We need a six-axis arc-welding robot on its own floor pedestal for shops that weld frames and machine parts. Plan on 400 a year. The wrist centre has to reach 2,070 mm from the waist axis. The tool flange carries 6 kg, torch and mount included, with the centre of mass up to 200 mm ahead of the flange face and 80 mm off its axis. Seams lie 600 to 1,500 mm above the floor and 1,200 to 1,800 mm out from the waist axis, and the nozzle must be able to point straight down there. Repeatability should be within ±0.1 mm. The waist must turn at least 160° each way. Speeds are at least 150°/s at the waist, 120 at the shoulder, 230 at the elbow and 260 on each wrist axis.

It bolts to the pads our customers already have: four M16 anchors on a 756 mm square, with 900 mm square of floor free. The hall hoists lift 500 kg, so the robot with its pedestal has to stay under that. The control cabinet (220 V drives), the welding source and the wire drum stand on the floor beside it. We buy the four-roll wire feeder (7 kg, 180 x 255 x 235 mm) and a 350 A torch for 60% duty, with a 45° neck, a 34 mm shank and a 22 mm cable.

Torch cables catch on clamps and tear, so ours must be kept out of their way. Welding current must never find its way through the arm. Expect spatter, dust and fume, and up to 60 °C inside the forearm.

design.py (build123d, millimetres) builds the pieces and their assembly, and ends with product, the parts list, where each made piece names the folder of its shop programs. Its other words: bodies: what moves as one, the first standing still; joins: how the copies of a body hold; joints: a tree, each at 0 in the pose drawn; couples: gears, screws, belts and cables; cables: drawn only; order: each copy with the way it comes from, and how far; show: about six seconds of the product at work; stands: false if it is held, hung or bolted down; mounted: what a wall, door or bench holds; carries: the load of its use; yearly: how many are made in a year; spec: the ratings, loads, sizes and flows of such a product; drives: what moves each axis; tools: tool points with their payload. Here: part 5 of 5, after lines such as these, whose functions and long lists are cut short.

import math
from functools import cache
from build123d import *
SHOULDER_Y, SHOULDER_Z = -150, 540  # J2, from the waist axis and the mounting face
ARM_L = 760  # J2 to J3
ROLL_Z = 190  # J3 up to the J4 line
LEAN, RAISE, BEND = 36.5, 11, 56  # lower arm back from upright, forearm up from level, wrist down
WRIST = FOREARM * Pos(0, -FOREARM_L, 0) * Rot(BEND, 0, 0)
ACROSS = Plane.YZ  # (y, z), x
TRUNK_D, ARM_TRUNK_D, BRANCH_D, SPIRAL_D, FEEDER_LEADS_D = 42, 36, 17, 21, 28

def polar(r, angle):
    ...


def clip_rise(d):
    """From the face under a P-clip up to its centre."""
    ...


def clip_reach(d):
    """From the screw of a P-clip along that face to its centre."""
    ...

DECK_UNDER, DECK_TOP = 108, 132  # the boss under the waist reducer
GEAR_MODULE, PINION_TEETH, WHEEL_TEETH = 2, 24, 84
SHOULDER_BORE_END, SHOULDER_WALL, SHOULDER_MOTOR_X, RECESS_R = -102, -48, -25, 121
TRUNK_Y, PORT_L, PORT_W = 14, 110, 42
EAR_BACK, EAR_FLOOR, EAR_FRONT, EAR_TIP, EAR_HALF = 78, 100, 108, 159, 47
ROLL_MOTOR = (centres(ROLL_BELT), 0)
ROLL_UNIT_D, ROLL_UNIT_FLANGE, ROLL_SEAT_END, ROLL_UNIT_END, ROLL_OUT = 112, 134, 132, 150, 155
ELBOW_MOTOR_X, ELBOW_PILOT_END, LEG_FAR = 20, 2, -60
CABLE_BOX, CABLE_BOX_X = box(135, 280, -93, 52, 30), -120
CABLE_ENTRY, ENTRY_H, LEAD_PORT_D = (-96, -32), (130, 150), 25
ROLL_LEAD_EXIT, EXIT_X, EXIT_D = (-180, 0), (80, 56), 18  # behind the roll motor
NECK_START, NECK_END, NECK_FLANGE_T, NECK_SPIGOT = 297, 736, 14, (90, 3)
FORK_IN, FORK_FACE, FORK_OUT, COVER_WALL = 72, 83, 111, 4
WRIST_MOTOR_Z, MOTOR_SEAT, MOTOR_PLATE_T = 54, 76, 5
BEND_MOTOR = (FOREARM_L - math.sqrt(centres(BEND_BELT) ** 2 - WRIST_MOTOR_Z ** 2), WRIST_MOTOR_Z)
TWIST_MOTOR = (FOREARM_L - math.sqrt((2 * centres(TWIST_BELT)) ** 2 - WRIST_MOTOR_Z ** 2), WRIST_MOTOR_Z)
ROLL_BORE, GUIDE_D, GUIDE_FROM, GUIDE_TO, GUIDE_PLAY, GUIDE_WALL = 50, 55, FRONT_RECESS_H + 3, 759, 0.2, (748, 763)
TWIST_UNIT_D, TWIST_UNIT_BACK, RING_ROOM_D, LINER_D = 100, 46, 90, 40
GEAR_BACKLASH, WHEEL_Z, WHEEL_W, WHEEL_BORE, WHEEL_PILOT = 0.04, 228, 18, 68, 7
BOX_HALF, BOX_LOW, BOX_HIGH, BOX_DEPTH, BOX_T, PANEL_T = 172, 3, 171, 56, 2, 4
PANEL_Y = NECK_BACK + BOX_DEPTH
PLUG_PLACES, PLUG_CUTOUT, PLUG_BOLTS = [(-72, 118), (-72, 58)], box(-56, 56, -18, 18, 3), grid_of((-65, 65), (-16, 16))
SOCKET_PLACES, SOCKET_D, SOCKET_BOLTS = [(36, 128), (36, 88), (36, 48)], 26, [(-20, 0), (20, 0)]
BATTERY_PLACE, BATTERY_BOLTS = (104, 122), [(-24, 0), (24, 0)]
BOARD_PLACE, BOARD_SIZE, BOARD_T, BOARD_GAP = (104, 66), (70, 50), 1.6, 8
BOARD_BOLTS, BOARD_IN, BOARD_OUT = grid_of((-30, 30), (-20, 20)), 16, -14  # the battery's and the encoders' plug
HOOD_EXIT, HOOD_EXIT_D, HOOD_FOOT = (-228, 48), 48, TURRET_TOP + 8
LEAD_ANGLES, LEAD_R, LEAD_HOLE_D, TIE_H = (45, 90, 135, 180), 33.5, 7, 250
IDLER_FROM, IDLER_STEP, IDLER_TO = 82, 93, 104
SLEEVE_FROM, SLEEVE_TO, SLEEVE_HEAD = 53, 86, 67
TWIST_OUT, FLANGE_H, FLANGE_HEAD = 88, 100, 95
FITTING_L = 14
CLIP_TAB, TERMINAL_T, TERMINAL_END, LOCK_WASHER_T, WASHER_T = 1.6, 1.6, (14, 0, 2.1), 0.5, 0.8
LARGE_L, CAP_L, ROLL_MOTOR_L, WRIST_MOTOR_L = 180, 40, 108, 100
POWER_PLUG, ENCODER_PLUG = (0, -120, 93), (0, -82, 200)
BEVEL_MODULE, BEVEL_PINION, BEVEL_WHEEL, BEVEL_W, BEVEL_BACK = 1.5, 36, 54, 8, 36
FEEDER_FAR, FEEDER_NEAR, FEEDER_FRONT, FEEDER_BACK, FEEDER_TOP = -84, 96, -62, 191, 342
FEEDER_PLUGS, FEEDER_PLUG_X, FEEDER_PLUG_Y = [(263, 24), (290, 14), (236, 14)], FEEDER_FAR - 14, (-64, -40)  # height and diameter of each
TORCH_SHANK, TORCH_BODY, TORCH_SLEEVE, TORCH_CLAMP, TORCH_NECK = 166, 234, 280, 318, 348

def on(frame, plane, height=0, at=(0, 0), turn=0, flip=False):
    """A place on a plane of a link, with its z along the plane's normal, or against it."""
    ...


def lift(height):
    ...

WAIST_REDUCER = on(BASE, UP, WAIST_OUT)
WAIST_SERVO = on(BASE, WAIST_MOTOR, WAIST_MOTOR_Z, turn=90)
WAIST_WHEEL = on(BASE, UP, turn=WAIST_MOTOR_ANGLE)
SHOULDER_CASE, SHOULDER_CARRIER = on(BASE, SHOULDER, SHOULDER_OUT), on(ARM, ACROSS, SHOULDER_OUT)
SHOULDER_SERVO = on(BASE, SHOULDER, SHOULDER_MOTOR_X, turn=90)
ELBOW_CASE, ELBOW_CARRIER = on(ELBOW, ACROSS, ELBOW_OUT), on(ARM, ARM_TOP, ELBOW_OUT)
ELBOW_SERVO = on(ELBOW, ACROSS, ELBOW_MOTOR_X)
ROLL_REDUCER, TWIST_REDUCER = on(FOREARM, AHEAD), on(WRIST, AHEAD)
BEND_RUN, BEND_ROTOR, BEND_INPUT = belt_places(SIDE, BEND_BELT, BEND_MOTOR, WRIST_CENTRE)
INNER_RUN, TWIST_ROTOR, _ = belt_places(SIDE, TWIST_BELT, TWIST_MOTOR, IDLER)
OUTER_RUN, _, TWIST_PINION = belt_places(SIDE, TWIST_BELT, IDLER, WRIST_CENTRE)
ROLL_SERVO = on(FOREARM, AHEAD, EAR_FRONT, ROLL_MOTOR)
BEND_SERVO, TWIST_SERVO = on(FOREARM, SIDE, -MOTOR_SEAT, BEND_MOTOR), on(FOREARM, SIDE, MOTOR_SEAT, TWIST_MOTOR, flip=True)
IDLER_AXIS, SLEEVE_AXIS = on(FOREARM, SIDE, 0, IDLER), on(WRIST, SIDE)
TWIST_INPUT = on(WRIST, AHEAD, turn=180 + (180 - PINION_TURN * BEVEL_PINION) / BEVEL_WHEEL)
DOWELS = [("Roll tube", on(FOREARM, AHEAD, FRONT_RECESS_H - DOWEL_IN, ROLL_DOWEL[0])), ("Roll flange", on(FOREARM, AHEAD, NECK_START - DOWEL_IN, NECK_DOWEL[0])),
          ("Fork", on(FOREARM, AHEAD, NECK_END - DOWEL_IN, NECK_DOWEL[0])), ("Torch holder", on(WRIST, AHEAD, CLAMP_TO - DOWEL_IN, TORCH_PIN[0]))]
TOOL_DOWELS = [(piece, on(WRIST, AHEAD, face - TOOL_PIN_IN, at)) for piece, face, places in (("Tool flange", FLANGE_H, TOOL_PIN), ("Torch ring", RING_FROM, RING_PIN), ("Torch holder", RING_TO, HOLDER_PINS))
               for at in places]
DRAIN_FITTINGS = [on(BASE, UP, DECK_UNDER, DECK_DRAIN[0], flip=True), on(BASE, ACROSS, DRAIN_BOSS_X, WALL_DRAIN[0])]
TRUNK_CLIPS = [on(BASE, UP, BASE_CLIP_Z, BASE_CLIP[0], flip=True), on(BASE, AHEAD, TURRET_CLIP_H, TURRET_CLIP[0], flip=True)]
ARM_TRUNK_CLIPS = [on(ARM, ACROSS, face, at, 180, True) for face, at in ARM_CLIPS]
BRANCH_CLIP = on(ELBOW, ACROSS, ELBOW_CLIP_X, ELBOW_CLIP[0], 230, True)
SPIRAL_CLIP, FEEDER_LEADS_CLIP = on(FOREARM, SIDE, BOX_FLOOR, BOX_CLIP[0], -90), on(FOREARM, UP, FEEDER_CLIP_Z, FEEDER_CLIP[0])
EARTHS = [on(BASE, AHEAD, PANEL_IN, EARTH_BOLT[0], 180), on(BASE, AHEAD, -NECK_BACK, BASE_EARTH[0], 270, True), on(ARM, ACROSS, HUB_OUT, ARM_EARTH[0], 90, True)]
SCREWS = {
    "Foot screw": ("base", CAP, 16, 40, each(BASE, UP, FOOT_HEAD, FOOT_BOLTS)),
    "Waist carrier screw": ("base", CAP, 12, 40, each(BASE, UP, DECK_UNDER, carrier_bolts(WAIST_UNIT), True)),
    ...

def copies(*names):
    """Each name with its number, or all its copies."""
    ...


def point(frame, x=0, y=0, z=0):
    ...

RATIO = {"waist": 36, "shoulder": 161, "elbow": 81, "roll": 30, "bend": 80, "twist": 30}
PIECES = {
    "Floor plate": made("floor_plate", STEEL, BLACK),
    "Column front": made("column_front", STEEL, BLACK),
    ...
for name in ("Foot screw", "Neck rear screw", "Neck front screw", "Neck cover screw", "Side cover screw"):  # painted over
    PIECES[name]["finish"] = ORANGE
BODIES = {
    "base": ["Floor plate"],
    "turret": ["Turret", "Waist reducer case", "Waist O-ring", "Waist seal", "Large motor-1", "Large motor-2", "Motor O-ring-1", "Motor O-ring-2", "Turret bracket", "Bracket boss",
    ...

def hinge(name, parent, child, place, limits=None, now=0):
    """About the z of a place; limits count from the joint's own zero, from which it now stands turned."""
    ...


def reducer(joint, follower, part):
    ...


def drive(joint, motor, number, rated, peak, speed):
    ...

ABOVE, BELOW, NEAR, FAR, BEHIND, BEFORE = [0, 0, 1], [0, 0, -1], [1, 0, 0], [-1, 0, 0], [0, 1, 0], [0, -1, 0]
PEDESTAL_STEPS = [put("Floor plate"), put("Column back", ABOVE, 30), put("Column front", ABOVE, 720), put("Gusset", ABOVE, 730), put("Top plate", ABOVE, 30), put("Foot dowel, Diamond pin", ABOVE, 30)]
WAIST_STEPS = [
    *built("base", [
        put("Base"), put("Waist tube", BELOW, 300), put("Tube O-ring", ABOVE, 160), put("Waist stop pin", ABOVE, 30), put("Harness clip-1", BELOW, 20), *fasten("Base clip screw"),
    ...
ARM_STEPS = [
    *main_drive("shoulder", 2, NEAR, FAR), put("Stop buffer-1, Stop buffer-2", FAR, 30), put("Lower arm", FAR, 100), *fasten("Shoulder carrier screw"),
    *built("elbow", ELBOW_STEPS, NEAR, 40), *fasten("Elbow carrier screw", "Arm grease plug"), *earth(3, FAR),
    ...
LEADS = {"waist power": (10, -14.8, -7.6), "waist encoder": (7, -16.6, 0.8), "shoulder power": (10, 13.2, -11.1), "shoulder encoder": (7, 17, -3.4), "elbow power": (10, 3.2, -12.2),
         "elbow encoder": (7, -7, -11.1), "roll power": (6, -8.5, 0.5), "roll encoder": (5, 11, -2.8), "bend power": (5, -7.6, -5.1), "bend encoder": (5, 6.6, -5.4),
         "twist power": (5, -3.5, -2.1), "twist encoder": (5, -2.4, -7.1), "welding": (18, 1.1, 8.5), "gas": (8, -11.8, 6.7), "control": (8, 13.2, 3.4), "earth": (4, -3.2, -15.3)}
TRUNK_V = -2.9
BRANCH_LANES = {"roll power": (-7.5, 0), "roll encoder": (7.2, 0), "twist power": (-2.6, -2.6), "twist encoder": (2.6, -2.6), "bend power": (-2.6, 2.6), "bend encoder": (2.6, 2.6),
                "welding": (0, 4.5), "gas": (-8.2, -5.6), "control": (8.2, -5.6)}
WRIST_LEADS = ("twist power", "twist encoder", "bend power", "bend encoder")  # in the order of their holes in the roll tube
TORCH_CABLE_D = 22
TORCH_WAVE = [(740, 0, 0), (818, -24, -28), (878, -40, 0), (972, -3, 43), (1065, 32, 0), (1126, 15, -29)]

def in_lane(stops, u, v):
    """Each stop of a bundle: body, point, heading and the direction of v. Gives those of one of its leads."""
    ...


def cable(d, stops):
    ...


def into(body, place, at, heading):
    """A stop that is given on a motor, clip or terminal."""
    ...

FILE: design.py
def held(body, clip, d, side=1, across=0):
    """The stop in a P-clip."""
    return into(body, clip, (across - clip_reach(d), 0, clip_rise(d)), (0, side, 0))


def from_panel(x, z, depth):
    return "base", (x, PANEL_Y + PANEL_T - depth, z), BEFORE


def by_j3(x, y, z):
    return x, y, z - ROLL_Z


def round_j4(body, r, angle, h):
    """A stop that heads round the J4 line."""
    (x, z), (dx, dz) = polar(r, angle), polar(1, angle + 90)
    return body, (x, -h, z), (dx, 0, dz)


# Each joint has a free length between two clips: a metre that is coiled in the base and twists through J1, a bow over J2, a loop beside J3 and a spiral round J4
COIL_Z, LOOP_X = 38, -205
IN_THE_BASE = [("base", (x, y, COIL_Z), (*polar(1, heading), 0), ABOVE) for x, y, heading in ((-72, 92, 205), (-145, -15, 272), (-85, -132, 328), (40, -152, 12), (136, -70, 90), (70, 0, 180))]

THROUGH_WAIST = [(*held("base", TRUNK_CLIPS[0], TRUNK_D), ABOVE), *IN_THE_BASE, ("base", (0, 0, DECK_UNDER), ABOVE, NEAR), (*held("turret", TRUNK_CLIPS[1], TRUNK_D, -1), NEAR)]
TO_HOOD = [("turret", (-52, -8, 364), FAR, ABOVE), ("turret", (-150, 14, 303), (-1, 0.3, -0.25), ABOVE), ("turret", (*HOOD_EXIT, 344), (-0.3, 0.3, 1), NEAR)]
OVER_J2 = [("turret", (-238, 88, 435), ABOVE, NEAR), ("turret", (-236, 15, 505), (0, -1, -0.25), NEAR), ("lower arm", (-232, 42, 30), (0, -1, 0.65), NEAR),
           (*held("lower arm", ARM_TRUNK_CLIPS[0], ARM_TRUNK_D), NEAR)]
UP_THE_ARM = [("lower arm", (-183, TRUNK_Y, 225), (0.75, 0, 1), NEAR), ("lower arm", (-145, TRUNK_Y, 325), ABOVE, NEAR), ("lower arm", (-131, TRUNK_Y, 500), ABOVE, NEAR),
              ("lower arm", (-161, TRUNK_Y, 575), (-0.65, 0, 1), NEAR), (*held("lower arm", ARM_TRUNK_CLIPS[1], ARM_TRUNK_D), NEAR)]
ROUND_J3 = [("lower arm", (-195, 45, ARM_L + 55), (0, 0.3, 1), NEAR), ("elbow", by_j3(LOOP_X, 115, 160), (0, -0.1, 1), NEAR), ("elbow", by_j3(LOOP_X, 20, 246), BEFORE, NEAR)]
TO_FOREARM = [*TO_HOOD, *OVER_J2, *UP_THE_ARM, *ROUND_J3]
# The loop lies outside the plane in which the lower arm swings, and its leads cross that plane ahead of the arm's furthest place
INTO_ELBOW = [("elbow", by_j3(-198, -70, 222), (0.45, -1, -0.7), NEAR), ("elbow", by_j3(-140, -102, 180), (1, -0.1, -0.6), BEHIND),
              ("elbow", (CABLE_ENTRY[0], -CABLE_BOX[0][0], CABLE_ENTRY[1]), BEFORE, NEAR), (*held("elbow", SPIRAL_CLIP, SPIRAL_D), NEAR)]
TO_FEEDER = [("elbow", by_j3(-213, -178, 268), BEFORE, NEAR), ("elbow", by_j3(-155, -240, 268), NEAR, BEHIND), (*held("elbow", FEEDER_LEADS_CLIP, FEEDER_LEADS_D), FAR)]
SPIRAL_R, SPIRAL_H, SPIRAL_PITCH, SPIRAL_STOPS = 48, 196, 11.5, 10
ROUND_J4 = [("elbow", (-64, -194, -36), (1, -0.1, -0.25), BEHIND),
            *((*round_j4("elbow" if k < SPIRAL_STOPS / 2 else "forearm", SPIRAL_R, 270 + 90 * k, SPIRAL_H + SPIRAL_PITCH * k / 4), BEHIND) for k in range(SPIRAL_STOPS))]


def in_trunk(name, stops):
    """The stops of a lead through the waist, and on along the arm's part of the trunk."""
    _, u, v = LEADS[name]
    return [*in_lane(THROUGH_WAIST, u, v - TRUNK_V), *in_lane(stops, u, v)]


def down_the_forearm(name):
    """Out of the spiral, under the tie, through its own hole, and along the top of the guide tube into the fork."""
    k, (u, v) = WRIST_LEADS.index(name), BRANCH_LANES[name]
    angle, x = LEAD_ANGLES[k], 5.2 * (1.5 - k)
    along = [(angle, TIE_H - 4), (angle, NECK_START + NECK_FLANGE_T), ((angle + 90) / 2 - x, 380), (90 - 1.7 * x, 450), (90 - 1.7 * x, 720)]
    return [*in_lane([*INTO_ELBOW, *ROUND_J4[:len(ROUND_J4) - (k == 0)]], u, v), round_j4("forearm", SPIRAL_R + u - 4, angle - 55, 223 - v),
            *((*round_j4("forearm", LEAD_R, *place)[:2], BEFORE) for place in along), ("forearm", (x, -GUIDE_WALL[1], 37), (0, -1, 0.1))]


def motor_lead(joint, kind):
    name, number, encoder = f"{joint} {kind}", list(RATIO).index(joint), kind == "encoder"
    x, z = PLUG_PLACES[encoder]
    plug, socket = (ENCODER_PLUG if encoder else POWER_PLUG), (9 if encoder else -9, -14)
    trunk = {"waist": TO_HOOD[:1], "shoulder": []}.get(joint, TO_FOREARM)
    if joint == "waist":
        route = [("turret", (-150, 80, 380 - 12 * encoder), (-0.5, 1, 0)), ("turret", (-178, 190 - 25 * encoder, 380), (0.6 * encoder, 1, 0)),
                 into("turret", WAIST_SERVO, *(((0, plug[1] - 40, plug[2] - 40), ABOVE) if encoder else ((38, plug[1] - 42, plug[2]), FAR))), into("turret", WAIST_SERVO, plug, BEHIND)]
    elif joint == "shoulder":
        out, barrel = SHOULDER_MOTOR_X + plug[2], SHOULDER_Y - plug[1] - 10
        route = [("turret", (30 - 10 * encoder, -4 - 12 * encoder, 440), ABOVE), *[("turret", (70, -8, SHOULDER_Z - 30), (1, 0, 0.5)), ("turret", (out - 42, -24, SHOULDER_Z), (1, -0.6, 0))] * encoder,
                 ("turret", (out - 7, barrel + 12, SHOULDER_Z), (0.5, -0.86, 0)) if encoder else ("turret", (out, barrel, SHOULDER_Z - 14), ABOVE)]
    elif joint == "elbow":  # through its own clip, and across under the feeder's shelf
        out, barrel, gap, (side, high) = ELBOW_MOTOR_X + plug[2], plug[1] + 10, 9 * encoder, (-64.5, 102.5) if encoder else (-59, 95.5)
        route = [("elbow", by_j3(-216, -66, 200 + gap), (0, -1, -1.2)), ("elbow", by_j3(-150, -114, 138 + gap), (1, -0.2, -0.3)),
                 held("elbow", BRANCH_CLIP, BRANCH_D, -1, 5 if encoder else -3.5), ("elbow", by_j3(side, -28, high), BEHIND),
                 ("elbow", by_j3(side, 62, high), BEHIND), ("elbow", by_j3(-20, 100 + gap, 97), NEAR), ("elbow", by_j3(22, 100 + gap, 97), NEAR), ("elbow", by_j3(56, 100 + gap, 62), BELOW),
                 ("elbow", by_j3(out - 60, 100 + gap, barrel + 52), (0.3, -0.1, -1)), ("elbow", by_j3(out - 36, 62, barrel), (0.5, -0.86, 0)), ("elbow", by_j3(out - 7, 12, barrel), (0.5, -0.86, 0))]
    elif joint == "roll":  # its plugs lie in the cable box
        y, high = ROLL_LEAD_EXIT[0] - 3 * (2 * encoder - 1), ROLL_LEAD_EXIT[1]
        route = [*in_lane(INTO_ELBOW, *BRANCH_LANES[name]), ("elbow", (-66, -196, -32), (1, 0.2, -0.4)), ("elbow", (0, y, -63), NEAR), ("elbow", (44, y, -28), (0.3, 0, 1)), ("elbow", (70, y, high), NEAR),
                 ("elbow", (ROLL_MOTOR[0] - 32, y, high), NEAR)]
    elif joint == "bend":
        route = [*down_the_forearm(name), ("forearm", (-24, -785, 40 + 6 * encoder), (-1, -0.3, 0)), ("forearm", (-47 - 8 * encoder, -BEND_MOTOR[0] - socket[0] + 16 + 6 * encoder, 40), BEFORE),
                 into("forearm", BEND_SERVO, (*socket, WRIST_MOTOR_L + 3), BELOW)]
    else:
        route = [*down_the_forearm(name), ("forearm", (9 - 6 * encoder, -788, 62), ABOVE), ("forearm", (36 - socket[0], -822, 91), BEFORE),
                 ("forearm", (48, -TWIST_MOTOR[0] - socket[0] + 22, 80), (0, -1, -0.5)), into("forearm", TWIST_SERVO, (*socket, WRIST_MOTOR_L + 3), BELOW)]
    return cable(LEADS[name][0], [from_panel(x + 16 * (number - 2.5), z, 14), *in_trunk(name, trunk), *route])


def feeder_lead(name, number):
    plug = ("elbow", by_j3(FEEDER_PLUG_X, FEEDER_PLUG_Y[0], FEEDER_PLUGS[number][0]), BEHIND)
    return cable(LEADS[name][0], [from_panel(*SOCKET_PLACES[number], 22), *in_trunk(name, TO_FOREARM), *in_lane(TO_FEEDER, *BRANCH_LANES[name]), plug])


def earth_lead(number, x):
    """From the power socket's earth contact."""
    (u, z), end = PLUG_PLACES[0], into("base", EARTHS[number], TERMINAL_END, FAR)
    return cable(3, [from_panel(u + x, z - 12, 14), ("base", (24 - 40 * number, 312, 50 + 45 * number), (1, 0, number - 1)), end])


BOARD_FACE = BOARD_GAP + BOARD_T + PANEL_T + 7
CABLES = [
    *(motor_lead(joint, kind) for joint in RATIO for kind in ("power", "encoder")),
    *(feeder_lead(name, number) for number, name in enumerate(("welding", "gas", "control"))),
    cable(TORCH_CABLE_D, [("elbow", (0, FEEDER_FRONT - 2, 0), BEFORE), *(("forearm", (0, -h, z), (0, *polar(1, 180 - slope))) for h, z, slope in TORCH_WAVE),
                          ("wrist", (0, -TWIST_UNIT_BACK, 0), BEFORE), ("flange", (0, -TORCH_SHANK, 0), BEFORE)]),
    cable(3, [("base", (BATTERY_PLACE[0] + 9, PANEL_Y - 6, BATTERY_PLACE[1] - 20), NEAR), ("base", (BOARD_PLACE[0] + 22, PANEL_Y - 30, 92), (-0.3, -0.6, -0.4)),
              from_panel(BOARD_PLACE[0], BOARD_PLACE[1] + BOARD_IN, BOARD_FACE)[:2] + (BEHIND,)]),  # battery lead
    cable(5, [from_panel(BOARD_PLACE[0], BOARD_PLACE[1] + BOARD_OUT, BOARD_FACE), ("base", (40, 306, 62), FAR), from_panel(PLUG_PLACES[1][0] + 50, PLUG_PLACES[1][1], 14)[:2] + (BEHIND,)]),  # back-up lead
    earth_lead(0, 50), earth_lead(1, 30),
    cable(LEADS["earth"][0], [from_panel(PLUG_PLACES[0][0] + 10, PLUG_PLACES[0][1] - 12, 14), *in_trunk("earth", [*TO_HOOD, *OVER_J2]), ("lower arm", (-236, 42, 120), BEHIND),
                              into("lower arm", EARTHS[2], TERMINAL_END, FAR)]),  # the lower arm's earth lead
    cable(6, [into("base", fitting, (0, 0, FITTING_L), heading) for fitting, heading in zip(DRAIN_FITTINGS, (ABOVE, BELOW))]),  # grease drain
]

WELDS = [("Floor plate-1", "Column front-1"), ("Floor plate-1", "Column back-1"), ("Column front-1", "Column back-1"), ("Top plate-1", "Column front-1"), ("Top plate-1", "Column back-1"),
         *((gusset, "Floor plate-1") for gusset in copies("Gusset")), *((gusset, "Column back-1" if gusset == "Gusset-2" else "Column front-1") for gusset in copies("Gusset")),
         *((boss, "Turret bracket-1") for boss in copies("Bracket boss"))]
PRESSED = [("Foot dowel-1", "Top plate-1"), ("Diamond pin-1", "Top plate-1"), ("Waist tube-1", "Base-1"), ("Waist seal-1", "Turret-1"), ("Roll bearing outer-1", "Elbow-1"), ("Roll bearing inner-1", "Roll tube-1"),
           ("End cap-1", "Wrist housing-1"), ("Support bearing inner-1", "Pinion sleeve-1"), ("Wheel bearing inner-1", "Waist wheel-1"), ("Wrist liner-1", "Wrist housing-1"), ("Twist seal-1", "Tool flange-1"),
           ("Pinion seal-1", "Pinion sleeve-1"),
           *((f"{name}-{k + 1}", f"{piece}-1") for name, rows in (("Dowel", DOWELS), ("Tool dowel", TOOL_DOWELS)) for k, (piece, _) in enumerate(rows)),
           *((ring_, "Idler pulley-1") for ring_ in copies("Idler bearing outer")), *((ring_, "Pinion shaft-1") for ring_ in copies("Pinion bearing inner"))]
SNAPPED = [("Battery-1", "Battery holder-1"), ("Roll liner-1", "Rear plate-1"), ("Hood grommet-1", "Cable hood-1"), ("Blind grommet-1", "Cable hood-1"),
           ("Entry grommet-1", "Elbow-1"), ("Exit grommet-1", "Elbow-1"), *((grommet, "Lower arm-1") for grommet in copies("Arm grommet")),
           *((bush, "Waist tube-1") for bush in copies("Tube bush"))]

product = {
    "name": "Six-axis arc-welding robot on a pedestal",
    "yearly": 400,
    "pieces": PIECES,
    "bodies": {body: copies(*names, *(screw for screw, row in SCREWS.items() if row[0] == body)) for body, names in BODIES.items()},
    "joins": [*([*pair, "weld"] for pair in WELDS), *([*pair, "press"] for pair in PRESSED), *([*pair, "snap"] for pair in SNAPPED),
              ["Torch holder-1", "Torch shank-1", "clamp"], ["Lead tie-1", "Roll tube-1", "tie"]],
    "joints": [
        hinge("waist", "base", "turret", WAIST_REDUCER, (-175, 175)),
        hinge("shoulder", "turret", "lower arm", SHOULDER_CASE, (-85, 150), -LEAN),
        hinge("elbow", "lower arm", "elbow", ELBOW_CASE, (-170, 85), LEAN - RAISE),
        hinge("roll", "elbow", "forearm", ROLL_REDUCER * lift(ROLL_OUT), (-150, 150)),
        hinge("bend", "forearm", "wrist", on(WRIST, ACROSS), (-40, 130), BEND),  # the seams need 22 degrees up; more lets the torch cable hang out
        hinge("twist", "wrist", "flange", TWIST_REDUCER * lift(TWIST_OUT), (-220, 220)),
        hinge("waist wheel", "turret", "waist wheel", WAIST_WHEEL * lift(WHEEL_Z)),
        hinge("waist rotor", "turret", "waist rotor", WAIST_SERVO),
        hinge("shoulder rotor", "turret", "shoulder rotor", SHOULDER_SERVO),
        hinge("elbow rotor", "elbow", "elbow rotor", ELBOW_SERVO),
        hinge("roll input", "elbow", "roll input", ROLL_REDUCER * lift(EAR_FRONT)),
        hinge("roll rotor", "elbow", "roll rotor", ROLL_SERVO),
        hinge("bend input", "forearm", "bend input", BEND_INPUT * lift(-FORK_FACE)),
        hinge("bend rotor", "forearm", "bend rotor", BEND_SERVO),
        hinge("twist input", "wrist", "twist input", TWIST_INPUT * lift(TWIST_UNIT_BACK)),
        hinge("twist pinion", "wrist", "twist pinion", TWIST_PINION * lift(SLEEVE_HEAD)),
        hinge("idler", "forearm", "idler", IDLER_AXIS * lift(IDLER_STEP)),
        hinge("twist rotor", "forearm", "twist rotor", TWIST_ROTOR * lift(MOTOR_SEAT)),
    ],
    "couples": [
        reducer("waist", "waist wheel", "carrier"),
        {"follows": "waist rotor", "drive": "waist wheel", "ratio": -WHEEL_TEETH / PINION_TEETH, "between": ["Waist pinion-1", "Waist wheel-1"]},
        reducer("shoulder", "shoulder rotor", "carrier"),
        reducer("elbow", "elbow rotor", "carrier"),
        reducer("roll", "roll input", "output"),
        {"follows": "roll rotor", "drive": "roll input", "between": ["Motor pulley-1", "Roll pulley-1"], "belt": "Roll belt-1"},
        reducer("bend", "bend input", "output"),
        {"follows": "bend rotor", "drive": "bend input", "between": ["Motor pulley-2", "Bend pulley-1"], "belt": "Bend belt-1"},
        reducer("twist", "twist input", "output"),
        {"follows": "twist pinion", "drive": "twist input", "ratio": -BEVEL_WHEEL / BEVEL_PINION, "between": ["Bevel pinion-1", "Bevel wheel-1"]},
        # The pinion lies on J5, so a turn of J5 also turns it against the fork, and the twist motor makes up for that; only its drive says so
        {"follows": "idler", "drive": "twist pinion", "between": ["Idler pulley-1", "Wrist pulley-1"], "belt": "Twist belt-2"},
        {"follows": "twist rotor", "drive": "idler", "between": ["Motor pulley-3", "Idler pulley-1"], "belt": "Twist belt-1"},
    ],
    "drives": [
        drive("waist", "Large motor", 1, 800, 2000, 172),
        drive("shoulder", "Large motor", 2, 1000, 2500, 135),
        drive("elbow", "Large motor", 3, 412, 1029, 259),
        drive("roll", "Roll motor", 1, 30, 72, 294),
        drive("bend", "Wrist motor", 1, 22, 43, 294),
        {**drive("twist", "Wrist motor", 2, 15, 25, 427), "with": "bend"},
    ],
    "tools": [{"on": "Tool flange-1", "at": point(WRIST, 0, -FLANGE_H, 0), "payload_kg": 6}],
    "carries": [{"on": ["Feeder shelf-1"], "newtons": 150}, {"on": ["Tool flange-1"], "newtons": 60}],
    "cables": CABLES,
    "order": [*PEDESTAL_STEPS, *WAIST_STEPS, *ARM_STEPS],
    "show": [
        {"move": {"waist": -35, "shoulder": 55, "elbow": -22, "roll": 30, "bend": -20, "twist": -60}, "seconds": 1.4},
        {"move": {"shoulder": 68, "elbow": -26, "bend": -36}, "seconds": 0.7},
        {"move": {"waist": 0, "shoulder": 52, "elbow": -4, "roll": 0, "bend": -44, "twist": 0}, "seconds": 1.4, "steady": True},
        {"move": {"waist": 35, "shoulder": 68, "elbow": -26, "roll": -30, "bend": -36, "twist": 60}, "seconds": 1.4, "steady": True},
        {"move": {"shoulder": 40, "elbow": -20, "bend": -20, "twist": 180}, "seconds": 0.8},
        {"move": {"waist": 0, "shoulder": 0, "elbow": 0, "roll": 0, "bend": 0, "twist": 0}, "seconds": 1.3},
    ],
    "stands": False,
    "mounted": ["Floor plate-1"],
    "spec": {"grams": 410000, "volts": 220},
}
